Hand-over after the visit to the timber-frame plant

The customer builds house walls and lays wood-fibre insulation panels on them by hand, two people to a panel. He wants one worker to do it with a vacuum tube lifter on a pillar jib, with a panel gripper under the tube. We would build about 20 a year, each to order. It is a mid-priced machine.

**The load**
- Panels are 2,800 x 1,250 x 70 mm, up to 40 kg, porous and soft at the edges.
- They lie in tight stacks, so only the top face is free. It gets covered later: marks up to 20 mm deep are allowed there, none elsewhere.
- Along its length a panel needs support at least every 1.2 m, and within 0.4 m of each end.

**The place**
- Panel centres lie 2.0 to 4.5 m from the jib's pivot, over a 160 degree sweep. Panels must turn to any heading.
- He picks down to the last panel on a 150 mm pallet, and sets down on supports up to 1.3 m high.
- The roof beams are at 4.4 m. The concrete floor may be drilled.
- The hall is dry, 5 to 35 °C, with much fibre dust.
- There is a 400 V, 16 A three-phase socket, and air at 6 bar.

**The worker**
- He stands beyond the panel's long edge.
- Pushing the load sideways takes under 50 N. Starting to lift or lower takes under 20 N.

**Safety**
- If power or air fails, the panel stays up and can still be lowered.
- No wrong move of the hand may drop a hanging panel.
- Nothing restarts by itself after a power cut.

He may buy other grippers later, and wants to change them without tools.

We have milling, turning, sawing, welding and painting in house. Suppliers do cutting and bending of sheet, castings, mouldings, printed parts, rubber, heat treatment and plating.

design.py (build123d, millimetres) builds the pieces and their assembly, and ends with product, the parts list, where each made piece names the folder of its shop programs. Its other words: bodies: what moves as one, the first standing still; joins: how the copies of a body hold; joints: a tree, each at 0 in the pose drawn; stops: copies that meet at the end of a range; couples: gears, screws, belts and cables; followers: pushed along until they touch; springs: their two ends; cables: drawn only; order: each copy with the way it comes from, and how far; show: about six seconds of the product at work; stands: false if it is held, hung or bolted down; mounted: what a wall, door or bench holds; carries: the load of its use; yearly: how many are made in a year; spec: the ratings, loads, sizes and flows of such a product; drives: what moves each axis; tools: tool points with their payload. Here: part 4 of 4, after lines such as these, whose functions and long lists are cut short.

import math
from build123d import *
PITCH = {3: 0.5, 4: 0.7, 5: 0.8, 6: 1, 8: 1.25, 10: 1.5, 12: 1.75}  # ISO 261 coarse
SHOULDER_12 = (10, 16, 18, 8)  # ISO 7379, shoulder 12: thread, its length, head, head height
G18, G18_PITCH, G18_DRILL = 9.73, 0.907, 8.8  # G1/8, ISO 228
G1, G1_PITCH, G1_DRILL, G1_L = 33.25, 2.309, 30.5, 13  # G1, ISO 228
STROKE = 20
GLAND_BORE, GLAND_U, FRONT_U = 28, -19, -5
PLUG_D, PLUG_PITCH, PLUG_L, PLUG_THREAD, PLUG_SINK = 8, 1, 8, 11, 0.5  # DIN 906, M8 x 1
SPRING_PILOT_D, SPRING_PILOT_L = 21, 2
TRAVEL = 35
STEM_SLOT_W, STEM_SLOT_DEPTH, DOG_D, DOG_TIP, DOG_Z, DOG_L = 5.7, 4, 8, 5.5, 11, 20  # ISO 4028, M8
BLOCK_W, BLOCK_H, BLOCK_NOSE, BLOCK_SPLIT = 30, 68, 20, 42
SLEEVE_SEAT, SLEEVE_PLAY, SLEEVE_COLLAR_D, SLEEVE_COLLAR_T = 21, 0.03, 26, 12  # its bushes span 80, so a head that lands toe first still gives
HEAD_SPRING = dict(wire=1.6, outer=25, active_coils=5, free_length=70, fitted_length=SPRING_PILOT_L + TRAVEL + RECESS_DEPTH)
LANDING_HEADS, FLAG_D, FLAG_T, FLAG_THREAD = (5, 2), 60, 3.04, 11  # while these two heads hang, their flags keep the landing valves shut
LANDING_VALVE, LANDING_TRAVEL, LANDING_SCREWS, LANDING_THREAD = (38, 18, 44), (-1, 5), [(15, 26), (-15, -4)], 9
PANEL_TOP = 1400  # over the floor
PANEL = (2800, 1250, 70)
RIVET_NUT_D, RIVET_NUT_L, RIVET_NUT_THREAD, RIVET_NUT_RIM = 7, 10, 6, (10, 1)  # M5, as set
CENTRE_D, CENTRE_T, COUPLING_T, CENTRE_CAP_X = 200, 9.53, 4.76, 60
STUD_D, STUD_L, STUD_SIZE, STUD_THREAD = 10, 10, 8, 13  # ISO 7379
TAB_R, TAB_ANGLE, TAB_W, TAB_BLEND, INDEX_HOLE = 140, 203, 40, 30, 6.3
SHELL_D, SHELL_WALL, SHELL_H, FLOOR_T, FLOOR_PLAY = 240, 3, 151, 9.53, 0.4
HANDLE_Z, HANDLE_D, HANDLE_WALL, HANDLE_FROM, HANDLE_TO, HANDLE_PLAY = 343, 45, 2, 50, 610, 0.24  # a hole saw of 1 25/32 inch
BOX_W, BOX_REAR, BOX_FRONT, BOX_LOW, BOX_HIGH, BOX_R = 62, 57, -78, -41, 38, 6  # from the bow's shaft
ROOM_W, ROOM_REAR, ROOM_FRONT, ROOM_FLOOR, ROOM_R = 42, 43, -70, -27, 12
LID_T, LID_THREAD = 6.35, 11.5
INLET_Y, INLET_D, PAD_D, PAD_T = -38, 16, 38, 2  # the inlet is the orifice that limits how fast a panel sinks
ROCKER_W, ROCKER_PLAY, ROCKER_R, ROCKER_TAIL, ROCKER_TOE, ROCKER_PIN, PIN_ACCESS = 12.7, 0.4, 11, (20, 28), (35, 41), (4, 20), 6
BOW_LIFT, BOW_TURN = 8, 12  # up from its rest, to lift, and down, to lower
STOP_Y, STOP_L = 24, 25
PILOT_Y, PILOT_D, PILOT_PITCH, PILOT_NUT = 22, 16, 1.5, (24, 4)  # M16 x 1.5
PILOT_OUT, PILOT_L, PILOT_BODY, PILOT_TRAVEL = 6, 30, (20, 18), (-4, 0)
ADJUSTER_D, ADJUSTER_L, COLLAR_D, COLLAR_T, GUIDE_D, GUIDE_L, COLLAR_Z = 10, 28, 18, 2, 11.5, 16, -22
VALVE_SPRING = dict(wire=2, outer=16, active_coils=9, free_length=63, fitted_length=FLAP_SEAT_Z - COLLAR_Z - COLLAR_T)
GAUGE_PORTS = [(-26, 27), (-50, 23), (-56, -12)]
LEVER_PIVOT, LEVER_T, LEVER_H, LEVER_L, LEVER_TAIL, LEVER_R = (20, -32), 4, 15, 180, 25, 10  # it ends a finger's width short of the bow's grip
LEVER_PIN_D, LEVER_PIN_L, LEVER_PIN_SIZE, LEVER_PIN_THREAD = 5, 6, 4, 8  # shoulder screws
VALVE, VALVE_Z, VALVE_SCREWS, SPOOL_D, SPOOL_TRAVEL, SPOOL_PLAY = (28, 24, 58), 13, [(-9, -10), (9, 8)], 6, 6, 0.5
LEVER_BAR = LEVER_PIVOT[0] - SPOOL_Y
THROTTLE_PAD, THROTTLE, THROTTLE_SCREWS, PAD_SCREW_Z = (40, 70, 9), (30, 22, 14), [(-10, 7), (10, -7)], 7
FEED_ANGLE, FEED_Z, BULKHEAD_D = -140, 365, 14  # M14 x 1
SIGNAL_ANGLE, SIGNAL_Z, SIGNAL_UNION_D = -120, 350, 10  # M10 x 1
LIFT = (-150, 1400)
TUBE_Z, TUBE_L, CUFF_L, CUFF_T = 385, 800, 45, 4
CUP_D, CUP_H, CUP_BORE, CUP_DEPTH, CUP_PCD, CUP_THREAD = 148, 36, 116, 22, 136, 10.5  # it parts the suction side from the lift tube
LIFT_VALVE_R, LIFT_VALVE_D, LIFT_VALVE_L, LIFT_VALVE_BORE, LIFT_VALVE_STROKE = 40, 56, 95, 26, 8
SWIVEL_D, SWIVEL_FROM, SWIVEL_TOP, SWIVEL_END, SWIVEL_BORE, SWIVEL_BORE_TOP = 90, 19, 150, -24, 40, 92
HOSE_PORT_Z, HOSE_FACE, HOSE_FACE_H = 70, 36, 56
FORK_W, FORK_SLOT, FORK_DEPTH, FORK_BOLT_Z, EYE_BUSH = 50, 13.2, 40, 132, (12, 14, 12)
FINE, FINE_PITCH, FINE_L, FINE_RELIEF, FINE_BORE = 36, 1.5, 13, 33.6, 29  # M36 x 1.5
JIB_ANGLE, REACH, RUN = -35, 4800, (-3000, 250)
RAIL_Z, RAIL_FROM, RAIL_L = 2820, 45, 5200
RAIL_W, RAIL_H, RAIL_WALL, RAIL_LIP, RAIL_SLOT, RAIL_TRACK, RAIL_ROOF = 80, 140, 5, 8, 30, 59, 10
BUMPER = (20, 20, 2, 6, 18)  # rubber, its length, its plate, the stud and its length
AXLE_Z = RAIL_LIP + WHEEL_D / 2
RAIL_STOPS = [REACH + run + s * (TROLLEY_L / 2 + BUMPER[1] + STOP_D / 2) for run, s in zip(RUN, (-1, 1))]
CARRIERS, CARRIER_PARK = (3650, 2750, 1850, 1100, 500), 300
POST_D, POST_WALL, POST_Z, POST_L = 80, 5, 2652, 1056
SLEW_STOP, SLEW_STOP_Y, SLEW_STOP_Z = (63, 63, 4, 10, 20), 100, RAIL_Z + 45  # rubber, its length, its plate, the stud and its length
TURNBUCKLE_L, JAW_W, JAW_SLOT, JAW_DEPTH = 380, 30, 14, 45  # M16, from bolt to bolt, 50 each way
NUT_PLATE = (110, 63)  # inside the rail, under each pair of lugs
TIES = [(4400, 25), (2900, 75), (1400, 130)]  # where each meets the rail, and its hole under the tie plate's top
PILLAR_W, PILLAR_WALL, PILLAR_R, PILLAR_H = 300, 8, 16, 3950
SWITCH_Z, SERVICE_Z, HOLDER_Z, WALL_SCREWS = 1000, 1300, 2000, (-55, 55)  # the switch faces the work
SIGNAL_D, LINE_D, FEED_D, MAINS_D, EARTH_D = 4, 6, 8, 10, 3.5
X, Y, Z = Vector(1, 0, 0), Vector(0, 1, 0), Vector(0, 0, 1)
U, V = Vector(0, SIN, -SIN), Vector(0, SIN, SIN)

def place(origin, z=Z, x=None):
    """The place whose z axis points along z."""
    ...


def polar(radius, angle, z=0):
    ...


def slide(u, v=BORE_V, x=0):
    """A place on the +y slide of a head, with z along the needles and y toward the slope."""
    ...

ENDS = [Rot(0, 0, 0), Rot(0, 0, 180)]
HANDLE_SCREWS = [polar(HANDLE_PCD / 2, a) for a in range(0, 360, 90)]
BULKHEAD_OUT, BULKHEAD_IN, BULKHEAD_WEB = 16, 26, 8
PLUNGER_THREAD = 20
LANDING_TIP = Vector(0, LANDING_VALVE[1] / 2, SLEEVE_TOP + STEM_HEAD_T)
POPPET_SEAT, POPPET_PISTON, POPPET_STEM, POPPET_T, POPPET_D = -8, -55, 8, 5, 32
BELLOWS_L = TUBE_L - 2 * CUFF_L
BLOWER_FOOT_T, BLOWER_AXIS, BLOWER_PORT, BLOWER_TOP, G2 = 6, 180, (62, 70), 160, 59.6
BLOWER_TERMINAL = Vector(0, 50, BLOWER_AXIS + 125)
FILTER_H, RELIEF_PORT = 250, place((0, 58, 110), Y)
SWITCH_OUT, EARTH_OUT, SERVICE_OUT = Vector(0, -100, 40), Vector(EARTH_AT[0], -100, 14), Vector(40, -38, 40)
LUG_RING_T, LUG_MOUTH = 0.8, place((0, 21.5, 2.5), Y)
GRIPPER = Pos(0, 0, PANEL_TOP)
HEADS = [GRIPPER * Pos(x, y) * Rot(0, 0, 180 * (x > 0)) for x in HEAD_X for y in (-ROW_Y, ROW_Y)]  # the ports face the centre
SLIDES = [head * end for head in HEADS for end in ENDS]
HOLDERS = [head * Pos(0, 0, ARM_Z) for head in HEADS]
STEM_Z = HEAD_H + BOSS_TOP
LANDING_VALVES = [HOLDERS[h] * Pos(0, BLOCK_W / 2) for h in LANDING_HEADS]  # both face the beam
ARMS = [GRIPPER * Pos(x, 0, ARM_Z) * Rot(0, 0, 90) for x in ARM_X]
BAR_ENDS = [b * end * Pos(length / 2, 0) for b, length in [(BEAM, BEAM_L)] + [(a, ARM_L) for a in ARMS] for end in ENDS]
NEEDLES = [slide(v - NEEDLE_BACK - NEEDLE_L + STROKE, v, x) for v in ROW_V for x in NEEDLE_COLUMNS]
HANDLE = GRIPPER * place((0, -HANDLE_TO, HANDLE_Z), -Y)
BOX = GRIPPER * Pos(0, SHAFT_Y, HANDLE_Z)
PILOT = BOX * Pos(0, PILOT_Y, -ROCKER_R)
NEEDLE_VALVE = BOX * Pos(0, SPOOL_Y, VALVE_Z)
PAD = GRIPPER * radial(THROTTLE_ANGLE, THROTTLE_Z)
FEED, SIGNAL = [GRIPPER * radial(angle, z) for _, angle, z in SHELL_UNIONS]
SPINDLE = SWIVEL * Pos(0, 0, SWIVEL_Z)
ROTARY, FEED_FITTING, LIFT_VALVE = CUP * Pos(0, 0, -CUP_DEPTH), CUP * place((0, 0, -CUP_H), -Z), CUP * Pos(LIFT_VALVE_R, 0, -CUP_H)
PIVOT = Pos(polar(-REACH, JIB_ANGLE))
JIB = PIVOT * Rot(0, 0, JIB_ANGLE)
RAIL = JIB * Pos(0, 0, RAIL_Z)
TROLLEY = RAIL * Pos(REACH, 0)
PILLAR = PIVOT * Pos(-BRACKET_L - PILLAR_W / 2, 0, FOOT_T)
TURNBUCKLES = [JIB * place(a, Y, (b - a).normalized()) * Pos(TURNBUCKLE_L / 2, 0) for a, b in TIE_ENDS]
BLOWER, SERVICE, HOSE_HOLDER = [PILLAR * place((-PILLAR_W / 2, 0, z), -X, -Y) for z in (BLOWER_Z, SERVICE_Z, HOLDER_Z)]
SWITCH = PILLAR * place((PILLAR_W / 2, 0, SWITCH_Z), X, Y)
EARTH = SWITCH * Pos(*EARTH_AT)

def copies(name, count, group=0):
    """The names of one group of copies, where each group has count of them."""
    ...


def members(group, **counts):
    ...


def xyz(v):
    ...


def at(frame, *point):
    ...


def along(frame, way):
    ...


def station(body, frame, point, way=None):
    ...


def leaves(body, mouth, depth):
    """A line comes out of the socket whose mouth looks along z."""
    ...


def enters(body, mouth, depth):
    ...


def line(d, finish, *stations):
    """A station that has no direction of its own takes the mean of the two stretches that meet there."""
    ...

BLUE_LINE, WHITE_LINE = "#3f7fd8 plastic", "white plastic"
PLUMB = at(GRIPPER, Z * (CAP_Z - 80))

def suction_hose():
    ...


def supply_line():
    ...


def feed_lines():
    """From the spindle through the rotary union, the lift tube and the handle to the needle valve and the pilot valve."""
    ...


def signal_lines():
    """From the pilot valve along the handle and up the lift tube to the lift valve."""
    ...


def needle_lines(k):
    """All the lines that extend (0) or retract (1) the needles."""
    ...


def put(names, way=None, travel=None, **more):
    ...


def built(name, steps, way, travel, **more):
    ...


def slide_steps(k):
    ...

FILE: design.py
def head_steps(h):
    inward, n = along(HEADS[h], X), h + 1
    (top_plug, side_plug), (low_bush, top_bush), screws = copies("Passage plug", 2, h), copies("Stem bush", 2, h), copies("Plate screw", 6, h)
    covers = [put(name, along(SLIDES[k], V), 12) for k in (2 * h, 2 * h + 1) for name in (f"Slope cover-{k + 1}", copies("Cover screw", 2, k))]
    holder = [put(f"Holder block-{n}"), *built(f"sleeve {n}", [put(f"Guide sleeve-{n}"), put(top_bush, Z, 17), put(low_bush, -Z, 17)], Z, 70),
              put(f"Stem-{n}", Z, 135), put(f"Dog screw-{n}", inward, 18), put(f"Dog nut-{n}", inward, 10), put(f"Head spring-{n}", -Z, 75)]
    head = [put(f"Head body-{n}"), put(top_plug, Z, 10), put(side_plug, -inward, 10), *slide_steps(2 * h), *slide_steps(2 * h + 1),
            put(f"Side plate-{n}", -inward, 5), put(screws[:3], -inward, 10), put(f"Port plate-{n}", inward, 5), put(screws[3:], inward, 10), *covers,
            put(copies("Port fitting", 2, h), inward, 10), put(f"Head flange-{n}", Z, 5), put(copies("Head bolt", 4, h), Z, 22),
            *built(f"holder {n}", holder, Z, 20), put(f"Stem pin-{n}", Y, 30)]
    return [*built(f"head {n}", head, inward, 30), put(f"Holder cap-{n}", -inward, 10), put(copies("Holder screw", 2, h), -inward, 35)]


def landing_steps(k):
    side = along(LANDING_VALVES[k], Y)
    return [put(members(k, Landing_valve=1, Landing_plunger=1), side, 10), put(copies("Landing screw", 2, k), side, 27), put(f"Stem flag-{k + 1}", Z, 5), put(f"Flag screw-{k + 1}", Z, 14)]


JIB_X, JIB_Y = along(JIB, X), along(JIB, Y)
TIE_NAMES = ["Long tie-1", "Middle tie-1", "Short tie-1"]
CRANE_STEPS = [
    put("Pillar foot-1"), put("Pillar-1", Z, 10), put(copies("Gusset", 4), Z, 10), put("Pillar cap-1", Z, 10), put(copies("Bracket", 2), X, 10),
    *[put(members(k, Slew_stop_stud=1, Slew_stop=1), X, 22) for k in (0, 1)],
    *built("post", [put("Post-1"), put("Post plug-1", -Z, 30), put("Post plug-2", Z, 30), put("Cheek-1", -JIB_Y, 10), put("Cheek-2", JIB_Y, 10), put("Tie plate-1", JIB_X, 10),
                    *[put(members(k, Pivot_bush=1, Pivot_ball=1), way, 25) for k, way in enumerate((-Z, Z))]], JIB_X, 160),
    put("Pivot pin-1", -Z, 50), put("Pivot pin-2", Z, 50), put(copies("Pivot screw", 2), -Z, 22), put(copies("Pivot screw", 2, 1), Z, 22),
    *built("rail", [put("Rail-1"), *[put(f"Nut plate-{k + 1}", -JIB_X, x + NUT_PLATE[0]) for k, (x, _) in enumerate(TIES)],
                    put(copies("Rail lug", 6), Z, 10), put(copies("Lug screw", 12), Z, 32), put("Stop sleeve-1", -JIB_X, RAIL_STOPS[0]),
                    put("Stop bolt-1", JIB_Y, 105), put("Stop nut-1", -JIB_Y, 22)], JIB_X, 230),
    put(copies("Rail bolt", 2), JIB_Y, 125), put(copies("Rail nut", 2), -JIB_Y, 26),
    *[step for k in (2, 1, 0) for step in (put(f"Turnbuckle-{k + 1}", along(TURNBUCKLES[k], X), 60), put(TIE_NAMES[k], Z, 55))],
    put(copies("Jaw bolt", 6), JIB_Y, 48), put(copies("Jaw nut", 6), -JIB_Y, 18), put(copies("Tie bolt", 3), JIB_Y, 42), put(copies("Tie nut", 3), -JIB_Y, 28),
    *[put(f"Hose carrier-{k + 1}", JIB_X, RAIL_FROM + RAIL_L + 50 - x) for k, x in list(enumerate(CARRIERS))[::-1]],
    *built("trolley", [put("Trolley plate-1"), put("Eye bush-1", JIB_Y, 15), put(copies("Axle", 2), JIB_Y, 40),
                       *[put([f"{name}-{k}", f"{name}-{k + 2}"], JIB_Y * s, 30) for name in ("Wheel", "Axle clip") for k, s in ((1, -1), (2, 1))],
                       *[put([f"Bumper stud-{k}", f"Bumper-{k}"], JIB_X * s, 20) for k, s in ((1, -1), (2, 1))]], JIB_X, 590),
    put("Stop sleeve-2", JIB_X, 100), put("Stop bolt-2", JIB_Y, 105), put("Stop nut-2", -JIB_Y, 22), put("Rail cap-1", JIB_X, 25),
    put("Blower-1", -X, 10), put(copies("Blower screw", 4), -X, 18), put("Inlet filter-1", Z, 20), put("Relief valve-1", -X, 15), put("Hose cuff-2", Z, 45), put("Hose clip-2", in_place="opened"),
    put(["Air service unit-1", "Hose holder-1"], -X, 10), put(copies("Wall screw", 6)[2:], -X, 14),
    put(["Motor switch-1", "Earth lug-1"], X, 10), put([*copies("Wall screw", 2), "Earth screw-1"], X, 14)]
SWIVEL_STEPS = [
    put("Swivel body-1"),
    *built("housing", [put("Bearing housing-1"), put("Swivel seal-1", Z, 12)], -Z, 70),
    put(["Bearing inner ring-1", "Bearing outer ring-1"], -Z, 30), put("Swivel clip-1", -Z, 10), put("Housing ring-1", -Z, 20),
    put("Top cap-1", -Z, 20), put(copies("Housing screw", 6), Z, 32), put("Bulkhead union-2", -JIB_X, 30),
    *built("valve cup", [put("Valve cup-1"), put(["Rotary stem-1", "Rotary union-1"], Z, 30), put("Feed fitting-1", -Z, 8), put(["Lift valve-1", "Lift poppet-1"], -Z, 15),
                         put("Cup ring-1", Z, 5)], -Z, 60),
    put(copies("Cup screw", 6), -Z, 47),
    *built("spigot", [put("Hose spigot-1"), put(["Non-return valve-1", "Non-return poppet-1"], JIB_Y, 50), put("Spigot clip-1", JIB_Y, 10)], JIB_Y, 15)]
BOX_STEPS = [
    put("Valve box-1"), put("Neck-1", Y, 8), put("Shaft bush-1", -X, 10), put("Shaft bush-2", X, 10), put("Spring adjuster-1", Z, 95), put("Valve spring-1", Z, 65),
    *built("pilot valve", [put(["Pilot valve-1", "Pilot plunger-1"]), put("Pilot nut-1", Z, 38)], -Z, 35),
    put("Adjuster nut-1", -Z, 15), put(copies("Gauge plug", len(GAUGE_PORTS)), X, 10),
    *built("flap", [put("Valve flap-1"), put("Flap pad-1", Z, 5), put("Bow rocker-1", -Z, 26)], Z, 55),
    *built("bow", [put("Bow hub-1"), put("Control bow-1", -Y, 10), put("Bow hub-2", Y, 10)], Z, 60),
    put("Bow shaft-1", X, 120), put(["Flap pin-1", *copies("Hub pin", 2)], Z, 55), put("Valve lid-1", Z, 10), put(copies("Lid screw", 4), Z, 18),
    *built("flap stop", [put("Flap stop-1"), put("Flap stop nut-1", -Z, 32)], Z, 30),
    put("Filter mat-1", Z, 12), put(copies("Filter spacer", 2), Z, 12), put("Filter cover-1", Z, 5), put(copies("Filter screw", 2), Z, 18),
    put(["Needle valve-1", "Valve spool-1"], Z, 70), put(copies("Valve screw", 2), -Y, 32), put("Lever stop-1", -X, 8), put("Lever stop-2", X, 8),
    *built("lever", [put("Release lever-1"), put("Release bar-1", X, 70)], -Z, 25), put("Lever pivot-1", -X, 15), put("Lever pivot-2", X, 15),
    put("Neck ring-1", Y, 8)]
CONTROL_STEPS = [
    put("Control shell-1"), put("Control floor-1", -Z, 12), put("Handle stay-1", Z, SHELL_H), put("Handle tube-1", -Y, 75), put("Handle flange-1", -Y, 10),
    put("Bulkhead union-1", along(FEED, Z), 30), put("Signal union-1", along(SIGNAL, Z), 30),
    put("Throttle pad-1", along(PAD, Z), 5), put(copies("Pad screw", 2), along(PAD, Z), 14),
    *[put([f"Throttle-{k}", f"Throttle knob-{k}"], along(PAD, Z), 5) for k in (1, 2)], put(copies("Throttle screw", 4), along(PAD, Z), 22),
    *built("valve box", BOX_STEPS, -Y, 15),
    *[put(f"Flange screw-{k + 1}", path=[xyz(Y * 27), xyz(along(HANDLE, p * 6))]) for k, p in enumerate(HANDLE_SCREWS)]]
TOP_CAPS, UNDER_CAPS = [1, 3, 5, 7], [2, 4, 6, 8]
FRAME_STEPS = [
    put("Beam-1"), put("Centre plate-1", Z, 5), put(["Clamp cap-9", "Clamp cap-10"], -Z, 20), put(copies("Centre screw", 4), -Z, 55), put(copies("Cross block", 4), -Z, 20),
    put([f"Clamp cap-{k}" for k in TOP_CAPS], Z, 20), put([c for k in TOP_CAPS for c in copies("Clamp screw", 2, k - 1)], Z, 45), put(copies("Cross arm", 4), -Z, 20),
    put([f"Clamp cap-{k}" for k in UNDER_CAPS], -Z, 20), put([c for k in UNDER_CAPS for c in copies("Clamp screw", 2, k - 1)], -Z, 45),
    put(copies("Trim weight", 4), Y, 340), put(copies("Trim screw", 4), -Z, 14),
    *[put(f"Tube plug-{k + 1}", along(end, X), 15) for k, end in enumerate(BAR_ENDS)], *[put(copies(name, len(BAR_ENDS)), Z, 14) for name in ("Rivet nut", "End screw")]]
LIFT_TUBE = ["Lift tube-1", "Tube sleeve-1", "Tube cuff-1", "Tube cuff-2"]


# ================================================================ pieces
def made(name, material, finish, **more):
    return {name: {"folder": name.lower().replace(" ", "_"), "material": material, "finish": finish, **more}}


def bought(name, sold_as, material=None, finish=None, grams=None, **more):
    return {name: {"bought": sold_as, **{key: value for key, value in (("material", material), ("finish", finish), ("grams", grams)) if value}, **more}}


def thread(d, pitch, start, end, male=True):
    return {"male": male, "d": d, "pitch": pitch, "from": xyz(start), "to": xyz(end)}


AL, AL_SHEET, STEEL, STAINLESS = "aluminium 6061-T6", "aluminium 5052-H32", "mild steel S235", "stainless steel 303"
GOLD, YELLOW, BLACK, GREY = "#d2a23a anodised aluminium", "#f0b400 paint", "black paint", "light grey paint"
TUBE_UNIT = "vacuum lift tube 240, bellows actuator of coated fabric on a spring steel helix"
PLUNGER_UNIT, TIE_UNIT = "index plunger M12x1.5, pin 6, travel 6, no rest position", "nylon cable strap 4.8 wide, 220 N"
VALVE_UNIT = "5/2 push-pull hand valve with detent, 8 and 6 mm push-in ports, 10 bar"
PILOT_UNIT = "plunger-operated pressure regulator M16x1.5, 0 to 6 bar over 3.4 mm, self-venting, return spring 50 N, 4 mm push-in ports"
LIFT_UNIT = "throttling vacuum valve G1 with a spring-return air cylinder as its actuator, soft seat, 1.5 to 6 bar, 4 mm push-in port"
LANDING_UNIT = "plunger-operated twin 2/2 air valve, shut when pressed, spring return, 6 mm push-in ports, 10 bar"
ROTARY_UNIT, PIVOT_UNIT = "rotary union G1/8 for 8 mm tube, on ball bearings, 10 bar", "spherical plain bearing GE30, 30 x 47 x 22, maintenance-free, sealed"
BUMPER_UNIT, SLEW_STOP_UNIT = "rubber buffer 20 x 20 M6, one stud 18 mm", "rubber crane buffer 63 x 63 M10, one stud 20 mm, 25 kN"
THROTTLE_UNIT, CHECK_UNIT, BEARING_UNIT = "one-way flow control valve, 6 mm push-in ports, 10 bar", "insert non-return valve 40, with its O-ring", "deep groove ball bearing 6010-2RS, 50 x 80 x 16"
PIECES = [
    *[made(name, AL, GOLD) for name in ("Head body", "Sole")],
    *[made(name, AL_SHEET, GOLD) for name in ("Side plate", "Port plate", "Slope cover")],
    *[made(name, AL, "aluminium") for name in ("Gland", "Needle plate", "Head flange", "Holder cap", "Cross block", "Clamp cap", "Throttle pad", "Valve flap",
                                               "Top cap", "Bearing housing", "Guide sleeve")],
    *[made(name, STAINLESS, "stainless steel") for name in ("Piston", "Stem", "Axle")],
    made("Needle", "stainless steel 420", "stainless steel"),
    *[made(name, "spring steel", "zinc steel") for name in ("Head spring", "Valve spring")],
    *[made(name, "structural steel S355", "zinc steel") for name in ("Beam", "Cross arm")],
    *[made(name, STEEL, "zinc steel") for name in ("Centre plate", "Trolley plate", "Long tie", "Middle tie", "Short tie", "Rail lug", "Stop sleeve", "Nut plate", "Trim weight", "Bow rocker")],
    *[made(name, STEEL, YELLOW) for name in ("Control shell", "Control floor", "Handle stay", "Handle tube", "Handle flange")],
    *[made(name, STEEL, BLACK) for name in ("Control bow", "Bow hub", "Pillar", "Pillar foot", "Pillar cap", "Gusset", "Bracket")],
    *[made(name, STEEL, GREY) for name in ("Post", "Post plug", "Cheek", "Tie plate")],
    *[made(name, "stainless steel 304", "stainless steel") for name in ("Release lever", "Release bar")],
    made("Neck", AL, YELLOW), made("Bow shaft", "alloy steel 42CrMo4", "blackened steel"),
    made("Valve box", AL, YELLOW, threads=[thread(ADJUSTER_D, PITCH[10], (0, INLET_Y, ROOM_FLOOR), (0, INLET_Y, BOX_LOW), False),
                                           thread(PILOT_D, PILOT_PITCH, (0, PILOT_Y, ROOM_FLOOR), (0, PILOT_Y, BOX_LOW), False)]),
    made("Holder block", AL, "aluminium", threads=[thread(DOG_D, PITCH[DOG_D], (BLOCK_NOSE, 0, DOG_Z), (SLEEVE_SEAT / 2, 0, DOG_Z), False)]),
    made("Coupling plate", STEEL, BLACK, threads=[thread(12, 1.5, polar(TAB_R, TAB_ANGLE), polar(TAB_R, TAB_ANGLE, COUPLING_T), False)]),
    made("Spring adjuster", "brass C360", "brass", threads=[thread(ADJUSTER_D, PITCH[10], Z * -3, Z * -ADJUSTER_L)]),
    made("Swivel body", AL, "aluminium", threads=[thread(FINE, FINE_PITCH, (0, HOSE_FACE, HOSE_PORT_Z), (0, SWIVEL_BORE / 2, HOSE_PORT_Z), False)]),
    made("Hose spigot", AL, "aluminium", threads=[thread(FINE, FINE_PITCH, Z * 2 * FINE_PITCH, Z * FINE_L)]),
    made("Valve cup", AL, "aluminium", threads=[thread(d, pitch, (x, 0, -CUP_DEPTH), (x, 0, -CUP_H), False) for d, pitch, x in ((G18, G18_PITCH, 0), (G1, G1_PITCH, LIFT_VALVE_R))]),
    made("Valve lid", "structural steel S355", YELLOW, threads=[thread(5, PITCH[5], (0, STOP_Y, 0), (0, STOP_Y, LID_T), False)]),
    made("Stem flag", AL_SHEET, "aluminium"), made("Filter cover", AL_SHEET, BLACK), made("Filter mat", "foam", "dark grey foam"), made("Flap pad", "rubber NBR", "black rubber"),
    made("Rail", "aluminium 6063-T6", "aluminium"), made("Pivot pin", "steel C45", "zinc steel"),
    *[bought(name, size) for name, size in {
        "End screw": "ISO7380 M5x12", "Flag screw": "ISO7380 M5x12", "Trim screw": "ISO7380 M6x12", "Filter screw": "ISO7380 M4x16", "Pad screw": "ISO7380 M3x12",
        "Landing screw": "ISO4762 M4x25", "Sole screw": "ISO10642 M4x16", "Rod screw": "ISO4762 M5x16", "Head bolt": "ISO4762 M8x20", "Pivot screw": "ISO4762 M8x20",
        "Holder screw": "ISO4762 M6x25", "Clamp screw": "ISO4762 M6x35", "Centre screw": "ISO4762 M6x50", "Flange screw": "ISO4762 M5x25", "Lid screw": "ISO4762 M4x16",
        "Valve screw": "ISO4762 M4x30", "Throttle screw": "ISO4762 M3x20", "Housing screw": "ISO4762 M6x30", "Wall screw": "ISO4762 M6x12", "Lug screw": "ISO4762 M10x30",
        "Blower screw": "ISO4762 M8x16", "Cup screw": "ISO4762 M6x45", "Flap stop": "ISO4017 M5x25", "Lever stop": "ISO4762 M4x6",
        "Rail bolt": "ISO4017 M12x120", "Stop bolt": "ISO4017 M10x100", "Tie bolt": "ISO4017 M12x40", "Jaw nut": "ISO7040 M10",
        "Rail nut": "ISO7040 M12", "Tie nut": "ISO7040 M12", "Hanger nut": "ISO7040 M10", "Stop nut": "ISO7040 M10", "Flap stop nut": "ISO4035 M5", "Adjuster nut": "ISO4035 M10",
        "Dog nut": "ISO4035 M8", "Plunger nut": "ISO4035 M12x1.5", "Stem pin": "ISO2338 4x24", "Earth screw": "ISO4762 M6x8",
        "Piston ring": "ORING 20x2.5", "Gland ring": "ORING 24x2", "Rod ring": "ORING 10x2", "Neck ring": "ORING 37x2", "Housing ring": "ORING 80x2", "Cup ring": "ORING 120x2"}.items()],
    *[bought(name, size, finish="zinc steel") for name, size in (("Plate screw", "ISO7380 M3x8"), ("Cover screw", "ISO7380 M4x10"), ("Gauge plug", "ISO7380 M6x8"))],
    *[bought(name, f"hardened dowel pin {d} m6 x {length}, steel, ISO 8734", "hardened steel, 60 HRC", "ground steel", grams)
      for name, d, length, grams in (("Flap pin", *ROCKER_PIN, 2), ("Hub pin", 4, 30, 3))],
    *[bought(name, f"shoulder screw 12 x {length}, M10, ISO 7379, 12.9", "alloy steel 12.9", "blackened steel", grams, threads=[thread(10, PITCH[10], Z * 0, Z * -SHOULDER_12[1])])
      for name, length, grams in (("Hanger bolt", FORK_W, 67), ("Jaw bolt", JAW_W, 49.1))],
    bought("Turnbuckle", "turnbuckle M16, jaw and jaw, with lock nuts, working load 15 kN", "forged steel C45", "zinc steel", 1500),
    bought("Guide band", "piston guide strip 2.5 x 1.55 for bore 25, scarf-cut", "PTFE", "brown plastic", 0.9, flexible=True),
    bought("Dog screw", "set screw with dog point ISO 4028, M8 x 20", "steel", "blackened steel", 5, threads=[thread(DOG_D, PITCH[DOG_D], Z * 0, Z * (DOG_D / 2 - DOG_L))]),
    bought("Passage plug", "taper screw plug DIN906 M8x1, steel, hexagon socket 4", STEEL, "blackened steel", 2.5, threads=[thread(PLUG_D, PLUG_PITCH, Z * 0, Z * -PLUG_L)]),
    bought("Coupling stud", "shoulder screw 10 x 10, M8, ISO 7379, 12.9", "alloy steel 12.9", "blackened steel", 20.4, threads=[thread(STUD_SIZE, PITCH[STUD_SIZE], Z * 0, Z * -STUD_THREAD)]),
    bought("Lever pivot", "shoulder screw 5 x 6, M4, 12.9", "alloy steel 12.9", "blackened steel", 3.4, threads=[thread(LEVER_PIN_SIZE, PITCH[LEVER_PIN_SIZE], Z * 0, Z * -LEVER_PIN_THREAD)]),
    bought("Gland clip", "bore circlip DIN 472 28 x 1.2, groove 29.4 x 1.3", "spring steel", "blackened spring steel", 1.8, flexible=True),
    bought("Swivel clip", "shaft circlip DIN 471 50 x 2, groove 47 x 2.15", "spring steel", "blackened spring steel", 9.8, flexible=True),
    bought("Spigot clip", "bore circlip DIN 472 40 x 1.75, groove 42.5 x 1.85", "spring steel", "blackened spring steel", 5, flexible=True),
    bought("Axle clip", "shaft circlip DIN 471 12 x 1, groove 11.5 x 1.1", "spring steel", "blackened spring steel", 0.5, flexible=True),
    bought("Rod bush", "sintered bronze bush 10 x 14 x 10", "sintered bronze SINT-A50, oil-soaked", "bronze", 5),
    bought("Pivot bush", PIVOT_UNIT, "bearing steel with a PTFE lining", "steel", 85), bought("Pivot ball", PIVOT_UNIT, "bearing steel, hard chromed", "chrome", 70),
    bought("Eye bush", "wrapped composite bush 12 x 14 x 12", "mild steel strip with sintered bronze and PTFE lining", "tin-plated steel", 3.7),
    bought("Stem bush", "wrapped composite bush 16 x 18 x 15", "mild steel strip with sintered bronze and PTFE lining", "tin-plated steel", 6),
    bought("Shaft bush", "flanged plain bush 12 x 14 x 9, flange 20, plastic", "filled pa6 with solid lubricant", "dark grey plastic", 0.8),
    bought("Filter spacer", "round spacer M4 x 10, bore 4.3, outside 8, nylon", "pa6", "natural white nylon", 0.4),
    bought("Bearing inner ring", BEARING_UNIT, "bearing steel", "steel", 90), bought("Bearing outer ring", BEARING_UNIT, "bearing steel", "steel", 170),
    bought("Swivel seal", "rotary shaft seal 55 x 72 x 8, type A, nbr", "rubber NBR", "black rubber", 30),
    bought("Port fitting", "push-in fitting G1/8 for 6 mm tube, round body with inside hexagon, 10 bar", "brass", "nickel", 11, threads=[thread(G18, G18_PITCH, Z * 0, Z * -6)]),
    bought("Bulkhead union", "push-in bulkhead union M14x1 for 8 mm tube, 10 bar", "brass", "nickel", 32, threads=[thread(BULKHEAD_D, 1, Z * 0, Z * -BULKHEAD_IN)]),
    bought("Signal union", "push-in bulkhead union M10x1 for 4 mm tube, 10 bar", "brass", "nickel", 20, threads=[thread(SIGNAL_UNION_D, 1, Z * 0, Z * -BULKHEAD_IN)]),
    bought("Feed fitting", "push-in fitting G1/8 for 8 mm tube, round body with inside hexagon, 10 bar", "brass", "nickel", 15, threads=[thread(G18, G18_PITCH, Z * 0, Z * -6)]),
    bought("Rotary stem", ROTARY_UNIT, "brass", "nickel", 13, threads=[thread(G18, G18_PITCH, Z * 0, Z * -6)]), bought("Rotary union", ROTARY_UNIT, "brass", "nickel", 35),
    bought("Supply tee", "push-in reducing tee for 8, 4 and 8 mm tube, 10 bar", "PBT", BLUE_LINE, 9),
    bought("Tee", "push-in tee for 6 mm tube, 10 bar", "PBT", BLUE_LINE, 7), bought("Cross union", "push-in cross for 6 mm tube, 10 bar", "PBT", BLUE_LINE, 9),
    bought("Tube plug", "tube end plug or cap, plug for tube 40 x 30 x 1-2.5", "polyethylene", "black plastic", 7),
    bought("Rivet nut", "blind rivet nut M5, 7 x 13, flat head, grip 0.5-3", "steel", "zinc steel", 2, set=True,
           threads=[thread(5, PITCH[5], Z * (RIVET_NUT_THREAD - RIVET_NUT_L), Z * -RIVET_NUT_L, False)]),
    bought("Rail cap", "end cap for crane rail 80 x 140", "polyethylene", "black plastic", 60),
    *[bought(name, TIE_UNIT, "pa66", finish, 1.5, flexible=True) for name, finish in (("Beam tie", "black plastic"), ("Arm tie", WHITE_LINE), ("Handle tie", WHITE_LINE))],
    bought("Plunger body", PLUNGER_UNIT, "zinc steel", "zinc steel", 16, threads=[thread(12, 1.5, Z * -1, Z * -PLUNGER_THREAD)]),
    bought("Plunger pin", PLUNGER_UNIT, "steel pin, blackened, with a pa6 knob", "black", 16),
    bought("Pilot valve", PILOT_UNIT, "brass", "nickel", 85, threads=[thread(PILOT_D, PILOT_PITCH, Z * -PILOT_OUT, Z * (-PILOT_OUT - PILOT_L))]),
    bought("Pilot plunger", PILOT_UNIT, "stainless steel", "stainless steel", 6),
    bought("Pilot nut", "flat lock nut M16x1.5, 24 across flats, 4 high", "steel", "zinc steel", 9, threads=[thread(PILOT_D, PILOT_PITCH, Z * 0, Z * PILOT_NUT[1], False)]),
    bought("Lift valve", LIFT_UNIT, "aluminium", "aluminium", 420, threads=[thread(G1, G1_PITCH, Z * 0, Z * G1_L)]), bought("Lift poppet", LIFT_UNIT, "aluminium", "aluminium", 30),
    bought("Landing valve", LANDING_UNIT, "aluminium", "aluminium", 80), bought("Landing plunger", LANDING_UNIT, "stainless steel", "stainless steel", 6),
    bought("Needle valve", VALVE_UNIT, "aluminium", "black paint", 110), bought("Valve spool", VALVE_UNIT, "stainless steel", "black plastic", 30),
    *[bought(name, THROTTLE_UNIT, material, finish, grams, threads=[thread(6, 0.5, Z * THROTTLE[2], Z * (THROTTLE[2] - 5), male)])
      for name, material, finish, grams, male in (("Throttle", "aluminium", "aluminium", 28, False), ("Throttle knob", "brass", BLUE_LINE, 8, True))],
    bought("Non-return valve", CHECK_UNIT, "POM", "white plastic", 12), bought("Non-return poppet", CHECK_UNIT, "POM", "white plastic", 6),
    bought("Lift tube", TUBE_UNIT, "rubber CR", "dark grey fabric", 3600), bought("Tube sleeve", TUBE_UNIT, "rubber CR", "#12309c fabric", 700),
    bought("Tube cuff", TUBE_UNIT, "rubber CR", "dark grey fabric", 180),
    bought("Tube clip", "hose clip 250, band 14", "stainless steel", "stainless steel", 90, flexible=True),
    bought("Tube strap", "elastic cover band 250 for a lift tube's cuff", "rubber CR", "black fabric", 120),
    bought("Hose cuff", "screw-on cuff for suction hose 50", "rubber EPDM", "black rubber", 70),
    bought("Hose clip", "hose clip 50-70, band 14", "stainless steel", "stainless steel", 28, flexible=True),
    bought("Hose carrier", "hose carrier for crane rail, with four rollers", "pa6", "#f0b400 plastic", 260),
    bought("Bumper stud", BUMPER_UNIT, "zinc steel", "zinc steel", 8.6, threads=[thread(BUMPER[3], PITCH[BUMPER[3]], Z * 0, Z * -BUMPER[4])]),
    bought("Bumper", BUMPER_UNIT, "rubber NR", "black rubber", 6),
    bought("Slew stop stud", SLEW_STOP_UNIT, "zinc steel", "zinc steel", 110, threads=[thread(SLEW_STOP[3], PITCH[SLEW_STOP[3]], Z * 0, Z * -SLEW_STOP[4])]),
    bought("Slew stop", SLEW_STOP_UNIT, "rubber NR", "black rubber", 210),
    bought("Hose holder", "wall holder for a 50 mm hose and an 8 mm line", "pa6", "black plastic", 90),
    bought("Earth lug", "earth cable lug for an M6 screw and a 2.5 mm2 wire", "copper, tinned", "tin", 1.2),
    bought("Wheel", "track wheel 50 x 16 with ball bearing, bore 12", "pa6", "white plastic", 75),
    bought("Blower", "side-channel blower 2.2 kW, 400 V three-phase, 5 A, 280 mbar, IP54", "aluminium", "light grey paint", 30000,
           threads=[thread(G2, 2.309, (BLOWER_PORT[0], BLOWER_TOP, BLOWER_PORT[1]), (BLOWER_PORT[0], BLOWER_TOP - 20, BLOWER_PORT[1]), False)]),
    bought("Inlet filter", "vacuum inlet filter G2 with a G1 side port", "steel", "black paint", 1600,
           threads=[thread(G2, 2.309, Z * 0, Z * -16), thread(G1, G1_PITCH, RELIEF_PORT.position, RELIEF_PORT.position - Y * (G1_L + 2), False)]),
    bought("Relief valve", "vacuum relief valve G1, set to 280 mbar", "brass", "brass", 380, threads=[thread(G1, G1_PITCH, Z * 0, Z * -G1_L)]),
    bought("Motor switch", "motor-protection switch 400 V, 4-6.3 A, with undervoltage release, emergency stop and CEE inlet, IP55", "PC", "light grey plastic", 950),
    bought("Air service unit", "lockable air filter-regulator with gauge and check valve, 6 bar", "aluminium", "dark grey paint", 650),
    bought("Panel", "wood-fibre insulation panel 2800 x 1250 x 70", "wood fibre", "#d8b67c felt", 40000, prop=True)]

# ================================================================ bodies and joints
HEAD_NUMBERS, SLIDE_NUMBERS, CARRIER_NUMBERS = range(len(HEADS)), range(len(SLIDES)), range(len(CARRIERS))
LANDING_NUMBERS = range(len(LANDING_HEADS))
CARRIER_RATIOS = [round((x - CARRIER_PARK) / (REACH - CARRIER_PARK), 3) for x in CARRIERS]
SLEW = (-90 - JIB_ANGLE, 90 - JIB_ANGLE)
LEVER_TURN = math.degrees(math.asin((SPOOL_TRAVEL + SPOOL_PLAY) / LEVER_BAR))
LANDING, HOP = PANEL_TOP - PANEL[2], 350
NEEDLES_IN, NEEDLES_OUT = [{f"needles {k + 1}": by for k in SLIDE_NUMBERS} for by in (-STROKE, 0)]
LOWER, HOLD, RAISE = {"bow": BOW_TURN, "lift valve": 0}, {"bow": 0, "lift valve": 0}, {"bow": -BOW_LIFT, "lift valve": LIFT_VALVE_STROKE}
BARS_BY_END = [name for name in ["Beam-1", *copies("Cross arm", len(ARMS))] for _ in ENDS]
PAYLOAD = 40
SLIDE_COPIES = [members(k, Piston=1, Piston_ring=1, Guide_band=1, Needle_plate=1, Rod_screw=1, Needle=len(NEEDLES)) for k in SLIDE_NUMBERS]


def joint(name, kind, on, moves, point, axis, span, **more):
    return {"name": name, "type": kind, "on": on, "moves": moves, "at": xyz(point), "axis": xyz(axis), "range": list(span), **more}


def stop(name, value, *between):
    return {"joint": name, "at": value, "between": list(between)}


def joined(how, *pairs):
    return [[a, b, how] for a, b in pairs]


def spring(copy, first, start, second, length):
    return {"copy": copy, "from": [first, xyz(start)], "to": [second, xyz(start + Z * length)]}


def heads_pressed(by):
    return {f"head {h + 1}": by for h in HEAD_NUMBERS}


product = {
    "name": "Vacuum tube lifter with an eight-head needle gripper for panels",
    "yearly": 20,
    "stands": False,
    "mounted": ["Pillar foot-1"],
    "pieces": {name: piece for entry in PIECES for name, piece in entry.items()},
    "bodies": {
        "pillar": ["Pillar foot-1", "Pillar-1"],
        "jib": members(0, Post=1, Post_plug=2, Pivot_bush=2, Cheek=2, Tie_plate=1, Rail=1, Rail_cap=1, Rail_bolt=2, Rail_nut=2, Stop_sleeve=2, Stop_bolt=2, Stop_nut=2,
                       Nut_plate=3, Rail_lug=6, Lug_screw=12, Long_tie=1, Middle_tie=1, Short_tie=1, Turnbuckle=3, Jaw_bolt=6, Jaw_nut=6, Tie_bolt=3, Tie_nut=3),
        **{f"carrier {k + 1}": members(k, Hose_carrier=1) for k in CARRIER_NUMBERS},
        "trolley": members(0, Trolley_plate=1, Bumper_stud=2, Bumper=2, Axle=2, Wheel=4, Axle_clip=4, Swivel_body=1, Hanger_bolt=1, Hanger_nut=1, Eye_bush=1, Hose_spigot=1,
                           Hose_cuff=1, Hose_clip=1, Bearing_inner_ring=1, Swivel_clip=1, Spigot_clip=1) + ["Non-return valve-1", "Non-return poppet-1", "Bulkhead union-2"],
        "swivel": members(0, Bearing_outer_ring=1, Bearing_housing=1, Housing_ring=1, Swivel_seal=1, Housing_screw=6, Top_cap=1, Valve_cup=1, Cup_ring=1, Cup_screw=6, Lift_valve=1,
                          Rotary_stem=1, Rotary_union=1, Feed_fitting=1, Lift_tube=1, Tube_sleeve=1) + members(1, Tube_cuff=1, Tube_clip=1, Tube_strap=1),
        "lift poppet": ["Lift poppet-1"],
        "lifter": members(0, Control_shell=1, Control_floor=1, Tube_cuff=1, Tube_clip=1, Tube_strap=1, Bulkhead_union=1, Handle_stay=1, Handle_tube=1, Handle_flange=1, Neck=1, Neck_ring=1,
                          Flange_screw=4, Valve_box=1, Valve_lid=1, Lid_screw=4, Flap_stop=1, Flap_stop_nut=1, Filter_mat=1, Filter_spacer=2, Filter_cover=1, Filter_screw=2, Gauge_plug=3,
                          Pilot_valve=1, Pilot_nut=1, Spring_adjuster=1, Adjuster_nut=1, Valve_spring=1, Shaft_bush=2, Lever_pivot=2, Lever_stop=2, Needle_valve=1, Valve_screw=2,
                          Throttle_pad=1, Pad_screw=2, Throttle=2, Throttle_knob=2, Throttle_screw=4, Handle_tie=2, Coupling_plate=1, Coupling_stud=4, Plunger_body=1, Plunger_pin=1,
                          Plunger_nut=1, Centre_plate=1, Beam=1, Cross_arm=4, Cross_block=4, Clamp_cap=10, Clamp_screw=16, Centre_screw=4, Tube_plug=10, Rivet_nut=10, End_screw=10, Beam_tie=4,
                          Arm_tie=8, Tee=6, Supply_tee=1, Signal_union=1, Cross_union=4, Trim_weight=4, Trim_screw=4, Holder_block=8, Holder_cap=8, Holder_screw=16, Guide_sleeve=8, Stem_bush=16,
                          Dog_screw=8, Dog_nut=8, Head_spring=8, Landing_valve=2, Landing_screw=4),
        "bow": members(0, Control_bow=1, Bow_hub=2, Hub_pin=2, Bow_shaft=1, Flap_pin=1, Bow_rocker=1),
        "flap": ["Valve flap-1", "Flap pad-1"],
        "lever": ["Release lever-1", "Release bar-1"],
        "spool": ["Valve spool-1"],
        "pilot plunger": ["Pilot plunger-1"],
        **{f"landing plunger {k + 1}": members(k, Landing_plunger=1) for k in LANDING_NUMBERS},
        **{f"head {h + 1}": members(h, Head_body=1, Stem=1, Stem_pin=1, Head_flange=1, Head_bolt=4, Passage_plug=2, Port_fitting=2, Side_plate=1, Port_plate=1, Plate_screw=6,
                                    Slope_cover=2, Cover_screw=4, Sole=2, Sole_screw=4, Gland=2, Rod_bush=2, Gland_ring=2, Rod_ring=2, Gland_clip=2)
           + (members(LANDING_HEADS.index(h), Stem_flag=1, Flag_screw=1) if h in LANDING_HEADS else []) for h in HEAD_NUMBERS},
        **{f"needles {k + 1}": SLIDE_COPIES[k] for k in SLIDE_NUMBERS},
        "panel": ["Panel-1"],
    },
    "joins": [
        *joined("weld", ("Pillar-1", "Pillar foot-1"), ("Pillar cap-1", "Pillar-1"), *[(g, p) for g in copies("Gusset", 4) for p in ("Pillar-1", "Pillar foot-1")],
                *[(b, "Pillar-1") for b in copies("Bracket", 2)], *[(c, "Post-1") for c in members(0, Post_plug=2, Cheek=2, Tie_plate=1)],
                ("Control floor-1", "Control shell-1"), ("Handle tube-1", "Control shell-1"), ("Handle flange-1", "Handle tube-1"),
                ("Handle stay-1", "Control floor-1"), ("Handle stay-1", "Handle tube-1"), ("Neck-1", "Valve box-1"),
                *[(hub, "Control bow-1") for hub in copies("Bow hub", 2)], ("Release bar-1", "Release lever-1")),
        *joined("press", *zip(copies("Pivot bush", 2), copies("Post plug", 2)), ("Rail cap-1", "Rail-1"), *[(axle, "Trolley plate-1") for axle in copies("Axle", 2)],
                ("Eye bush-1", "Trolley plate-1"), ("Bearing inner ring-1", "Swivel body-1"),
                ("Hose cuff-1", "Hose spigot-1"), ("Hose cuff-2", "Inlet filter-1"),
                *[(c, "Bearing housing-1") for c in ("Bearing outer ring-1", "Swivel seal-1")], *[(b, "Valve box-1") for b in copies("Shaft bush", 2)],
                ("Flap pin-1", "Bow rocker-1"), *zip(copies("Hub pin", 2), copies("Bow hub", 2)),
                *zip(copies("Tube plug", len(BAR_ENDS)), BARS_BY_END),
                *[(b, f"Guide sleeve-{h + 1}") for h in HEAD_NUMBERS for b in copies("Stem bush", 2, h)], *zip(copies("Stem pin", 8), copies("Head flange", 8)),
                *zip(copies("Rod bush", 16), copies("Gland", 16)), *[(n, f"Needle plate-{k + 1}") for k in SLIDE_NUMBERS for n in copies("Needle", len(NEEDLES), k)]),
        *joined("stake", *zip(copies("Rivet nut", len(BAR_ENDS)), BARS_BY_END)),
        *joined("glue", ("Flap pad-1", "Valve flap-1"), *zip(copies("Guide sleeve", 8), copies("Holder block", 8))),
        *joined("press", ("Tube cuff-1", "Control shell-1"), ("Tube cuff-2", "Top cap-1")),  # pushed on and taped; it is their clips that hold them, at 10 N m
        *joined("clamp", *zip(copies("Tube clip", 2), copies("Tube cuff", 2)), *zip(copies("Hose clip", 2), copies("Hose cuff", 2))),
        *joined("tie", *[(t, "Beam-1") for t in copies("Beam tie", 4)], *[(t, f"Cross arm-{a + 1}") for a in range(4) for t in copies("Arm tie", 2, a)],
                *[(t, "Handle tube-1") for t in copies("Handle tie", 2)]),
    ],

    "joints": [
        joint("slew", "hinge", "pillar", "jib", at(PIVOT, Z * POST_Z), Z, SLEW),
        joint("trolley", "slide", "jib", "trolley", at(TROLLEY, Z * AXLE_Z), JIB_X, RUN),
        *[joint(f"carrier {k + 1}", "slide", "jib", f"carrier {k + 1}", at(RAIL, CARRIERS[k], 0, RAIL_LIP), JIB_X, [end * CARRIER_RATIOS[k] for end in RUN]) for k in CARRIER_NUMBERS],
        {"name": "swivel", "type": "hinge", "on": "trolley", "moves": "swivel", "at": xyz(SPINDLE.position), "axis": xyz(Z)},  # endless
        # The lifter hangs plumb on the limp lift tube, which shortens under vacuum and passes on the swivel's turn: it acts as a cord
        joint("lift", "cord", "swivel", "lifter", PLUMB, -Z, LIFT),
        joint("lift valve", "slide", "swivel", "lift poppet", at(LIFT_VALVE, Z * POPPET_PISTON), -Z, (0, LIFT_VALVE_STROKE)),
        joint("bow", "hinge", "lifter", "bow", BOX.position, X, (-BOW_LIFT, BOW_TURN)),
        joint("flap", "hinge", "lifter", "flap", BOX.position, X, (0, BOW_TURN)),
        joint("pilot", "slide", "lifter", "pilot plunger", PILOT.position, Z, PILOT_TRAVEL),
        *[joint(f"landing {k + 1}", "slide", "lifter", f"landing plunger {k + 1}", at(LANDING_VALVES[k], LANDING_TIP), Z, LANDING_TRAVEL) for k in LANDING_NUMBERS],
        joint("release", "hinge", "lifter", "lever", at(BOX, 0, *LEVER_PIVOT), -X, (0, LEVER_TURN), holds_by="hand", after={"spool": SPOOL_TRAVEL}),
        joint("spool", "slide", "lifter", "spool", NEEDLE_VALVE.position, Z, (0, SPOOL_TRAVEL), holds_by=["Needle valve-1", "Valve spool-1"]),
        *[joint(f"head {h + 1}", "slide", "lifter", f"head {h + 1}", HOLDERS[h].position, Z, (0, TRAVEL), after={"panel": 2 * TRAVEL}) for h in HEAD_NUMBERS],
        *[joint(f"needles {k + 1}", "slide", f"head {k // 2 + 1}", f"needles {k + 1}", (SLIDES[k] * slide(GLAND_U)).position, along(SLIDES[k], U), (-STROKE, 0)) for k in SLIDE_NUMBERS],
        joint("panel", "slide", "head 1", "panel", GRIPPER.position, -Z, (0, LANDING), comes_out=True, after=NEEDLES_IN, holds_by=["Panel-1", "Needle-1"]),
    ],
    "stops": [
        *[stop("slew", end, f"Cheek-{k + 1}", f"Slew stop-{k + 1}") for k, end in enumerate(SLEW)],
        *[stop("trolley", end, f"Bumper-{k + 1}", f"Stop sleeve-{k + 1}") for k, end in enumerate(RUN)],
        *[stop("lift valve", end, "Lift poppet-1", "Lift valve-1") for end in (0, LIFT_VALVE_STROKE)],
        stop("bow", -BOW_LIFT, "Bow rocker-1", "Valve box-1"), stop("bow", BOW_TURN, "Bow rocker-1", "Valve flap-1"),  # the flap then lies on its own stop
        stop("flap", 0, "Flap pad-1", "Valve lid-1"), stop("flap", BOW_TURN, "Valve flap-1", "Flap stop-1"),
        stop("release", 0, "Release lever-1", "Lever stop-1"), stop("release", LEVER_TURN, "Release bar-1", "Valve spool-1"),
        *[stop("spool", end, "Valve spool-1", "Needle valve-1") for end in (0, SPOOL_TRAVEL)],
        *[stop("pilot", end, "Pilot plunger-1", "Pilot valve-1") for end in PILOT_TRAVEL],
        *[stop(f"landing {k + 1}", end, f"Landing plunger-{k + 1}", f"Landing valve-{k + 1}") for k in LANDING_NUMBERS for end in LANDING_TRAVEL],
        *[stop(f"head {h + 1}", end, f"{name}-{h + 1}", f"Guide sleeve-{h + 1}") for h in HEAD_NUMBERS for end, name in ((0, "Stem"), (TRAVEL, "Head flange"))],
        *[stop(f"needles {k + 1}", end, f"Piston-{k + 1}", other) for k in SLIDE_NUMBERS for end, other in ((0, f"Gland-{k + 1}"), (-STROKE, f"Head body-{k // 2 + 1}"))],
    ],
    "followers": [
        {"joint": "flap", "between": ["Valve flap-1", "Bow rocker-1"], "toward": -1},
        {"joint": "pilot", "between": ["Pilot plunger-1", "Bow rocker-1"], "toward": 1},
        *[{"joint": f"landing {k + 1}", "between": [f"Landing plunger-{k + 1}", f"Stem flag-{k + 1}"], "toward": 1} for k in LANDING_NUMBERS],
    ],
    # The springy hose draws the carriers along and spaces them roughly; no ratio is forced
    "couples": [{"follows": f"carrier {k + 1}", "drive": "trolley", "ratio": CARRIER_RATIOS[k], "cable": True} for k in CARRIER_NUMBERS],
    "springs": [
        # The lift tube, with its wire helix, and its sleeve stretch between their cuffs
        *[spring(name, "lifter", at(GRIPPER, Z * (TUBE_Z + CUFF_L)), "swivel", BELLOWS_L) for name in LIFT_TUBE[:2]],
        spring("Valve spring-1", "lifter", at(BOX, 0, INLET_Y, COLLAR_Z + COLLAR_T), "flap", VALVE_SPRING["fitted_length"]),
        *[spring(f"Head spring-{h + 1}", f"head {h + 1}", at(HEADS[h], Z * (STEM_Z - SPRING_PILOT_L)), "lifter", HEAD_SPRING["fitted_length"]) for h in HEAD_NUMBERS],
    ],
    "drives": [
        {"joint": "lift", "by": ["Lift tube-1", "Tube cuff-1"], "rated": 1260, "peak": 1260, "speed": 750},  # 240 bore, at 280 mbar or at 34 l/s; it has no rod
        {"joint": "lift valve", "by": ["Lift valve-1", "Lift poppet-1"], "rated": 260, "peak": 260, "speed": 80},  # 32 bore at 6 bar, less its stem and its spring
        *[{"joint": f"needles {k + 1}", "by": [f"Head body-{k // 2 + 1}", f"Piston-{k + 1}"], "rated": 290, "peak": 390, "speed": 60} for k in SLIDE_NUMBERS],  # 25 bore at 6 and 8 bar
    ],
    "tools": [{"on": "Centre plate-1", "at": xyz(GRIPPER.position), "payload_kg": PAYLOAD}],
    # Mains, 400 V three-phase, 5 A: CEE inlet, motor-protection switch with the stop button, 4 x 1.5 mm2 cable with earth, blower motor.
    # After a power cut the switch stays off. The pillar has an earth wire and screw of its own. Nothing else is electric.
    # Vacuum, 280 mbar: blower, inlet filter with relief valve, suction hose, non-return valve, swivel, valve cup, lift valve, lift tube.
    # The empty gripper hangs at 135 mbar and the rated panel at 220. The lift moves only while the bow is held off its rest:
    # up, from 7 N, the pilot valve opens the lift valve by degrees; down, from 15 N, the flap lets air in through the filter and the handle.
    # Let go, both are shut and the load stays, whatever it weighs. So it does when the blower stops or the air fails, and it can still be lowered.
    # Air, 6 bar: service unit, supply line, rotary union, spiral line, pilot valve and needle valve. From the needle valve one line extends and one retracts
    # all sixteen pistons, each through its throttle and both landing valves. These open only when their heads are pushed up, so the needles
    # can't be drawn from a hanging panel or set in mid-air.
    "cables": [
        *feed_lines(), *signal_lines(), suction_hose(), supply_line(), *needle_lines(0), *needle_lines(1),
        line(EARTH_D, "green plastic", *leaves("pillar", SWITCH * place(EARTH_OUT, -Y), 20), *enters("pillar", EARTH * LUG_MOUTH, 8)),
        line(MAINS_D, "black rubber", *leaves("pillar", SWITCH * place(SWITCH_OUT, -Y), 20), station("pillar", SWITCH, (90, -200, 30), X),
             *[station("pillar", PILLAR, (s * PILLAR_W / 3, PILLAR_W / 2 + 20, SWITCH_Z - 200), -X) for s in (1, -1)],
             station("pillar", BLOWER, BLOWER_TERMINAL + Vector(-50, 130, -40)), *enters("pillar", BLOWER * place(BLOWER_TERMINAL, Y), 20)),
    ],
    # Screws without a lock nut go in with medium thread locker. Plugs, unions, valves, the hose spigot and screws that reach the vacuum go in with thread sealant.
    # The frame's clamp screws take 5 N m. The turnbuckles are set with the load at the tip, until the rail is level and all three ties are taut.
    "order": [
        *CRANE_STEPS, *built("swivel", SWIVEL_STEPS, -Z, 45), put("Hanger bolt-1", JIB_Y, 72), put("Hanger nut-1", -JIB_Y, 22),
        put("Hose cuff-1", JIB_Y, 45), put("Hose clip-1", in_place="opened"), put(LIFT_TUBE, -Z, 160), put("Tube clip-2", in_place="opened"),
        *built("control head", CONTROL_STEPS, -Z, 50), put("Tube clip-1", in_place="opened"), put(copies("Tube strap", 2), in_place="opened"),
        put("Coupling plate-1", -Z, 5), *built("frame", FRAME_STEPS, -Z, 20), put(copies("Coupling stud", 4), -Z, 27),  # later grippers go on by the bayonet
        *built("plunger", [put(["Plunger body-1", "Plunger pin-1"]), put("Plunger nut-1", -Z, 25)], Z, 20),
        *[step for h in HEAD_NUMBERS for step in head_steps(h)], *[step for k in LANDING_NUMBERS for step in landing_steps(k)],
        *[put(members(k, Tee=1) + members(k + 2, Tee=1) + members(k + 4, Tee=1) + members(k, Cross_union=1) + members(k + 2, Cross_union=1), Z, 20) for k in (1, 0)],
        put("Supply tee-1", -X, 20), put(members(0, Beam_tie=4, Arm_tie=8, Handle_tie=2), in_place="tied"),
        put("Panel-1", -Z, 20, aside={c: xyz(along(SLIDES[k], U * -STROKE)) for k in SLIDE_NUMBERS for c in SLIDE_COPIES[k]}),
    ],
    "show": [
        {"move": {"slew": 35, "trolley": -2000, "swivel": 60}, "seconds": 1.4},
        {"move": LOWER, "seconds": 0.1},
        {"move": {"lift": LANDING}, "seconds": 2.3},
        {"move": {"lift": LANDING + TRAVEL, **heads_pressed(TRAVEL)}, "seconds": 0.1},
        {"move": {**HOLD, "release": LEVER_TURN, "spool": SPOOL_TRAVEL, **NEEDLES_IN}, "seconds": 0.4},
        {"move": {**RAISE, "release": 0}, "seconds": 0.1},
        {"move": {"lift": LANDING, **heads_pressed(0)}, "seconds": 0.1},
        {"move": {"lift": LANDING - HOP, "panel": HOP}, "seconds": 0.5},
        {"move": LOWER, "seconds": 0.2},
        {"move": {"lift": LANDING, "panel": 0}, "seconds": 0.8},
        {"move": {"lift": LANDING + TRAVEL, **heads_pressed(TRAVEL)}, "seconds": 0.1},
        {"move": {**HOLD, "spool": 0, **NEEDLES_OUT}, "seconds": 0.4},
        {"move": RAISE, "seconds": 0.1},
        {"move": {"lift": LANDING, **heads_pressed(0)}, "seconds": 0.1},
        {"move": {"lift": 0}, "seconds": 2},
        {"move": HOLD, "seconds": 0.1},
    ],
    "carries": [{"on": copies("Sole", len(SLIDES)), "newtons": 10 * PAYLOAD}],  # the panel hangs on the needles, which bear in the soles
    "spec": {
        "grams": 560000,  # an estimate, with the crane and without the panel
        "volts": 400,
        "watts": 2200,
        "flows": [{"of": "air", "bar": 0.28, "in": xyz(at(BOX, 0, INLET_Y, BOX_HIGH + LID_T / 2)), "out": xyz(at(GRIPPER, 0, -HANDLE_FROM - HANDLE_D, HANDLE_Z)),
                   "open": {"bow": BOW_TURN}, "shut": {"bow": 0}}],
    },
}
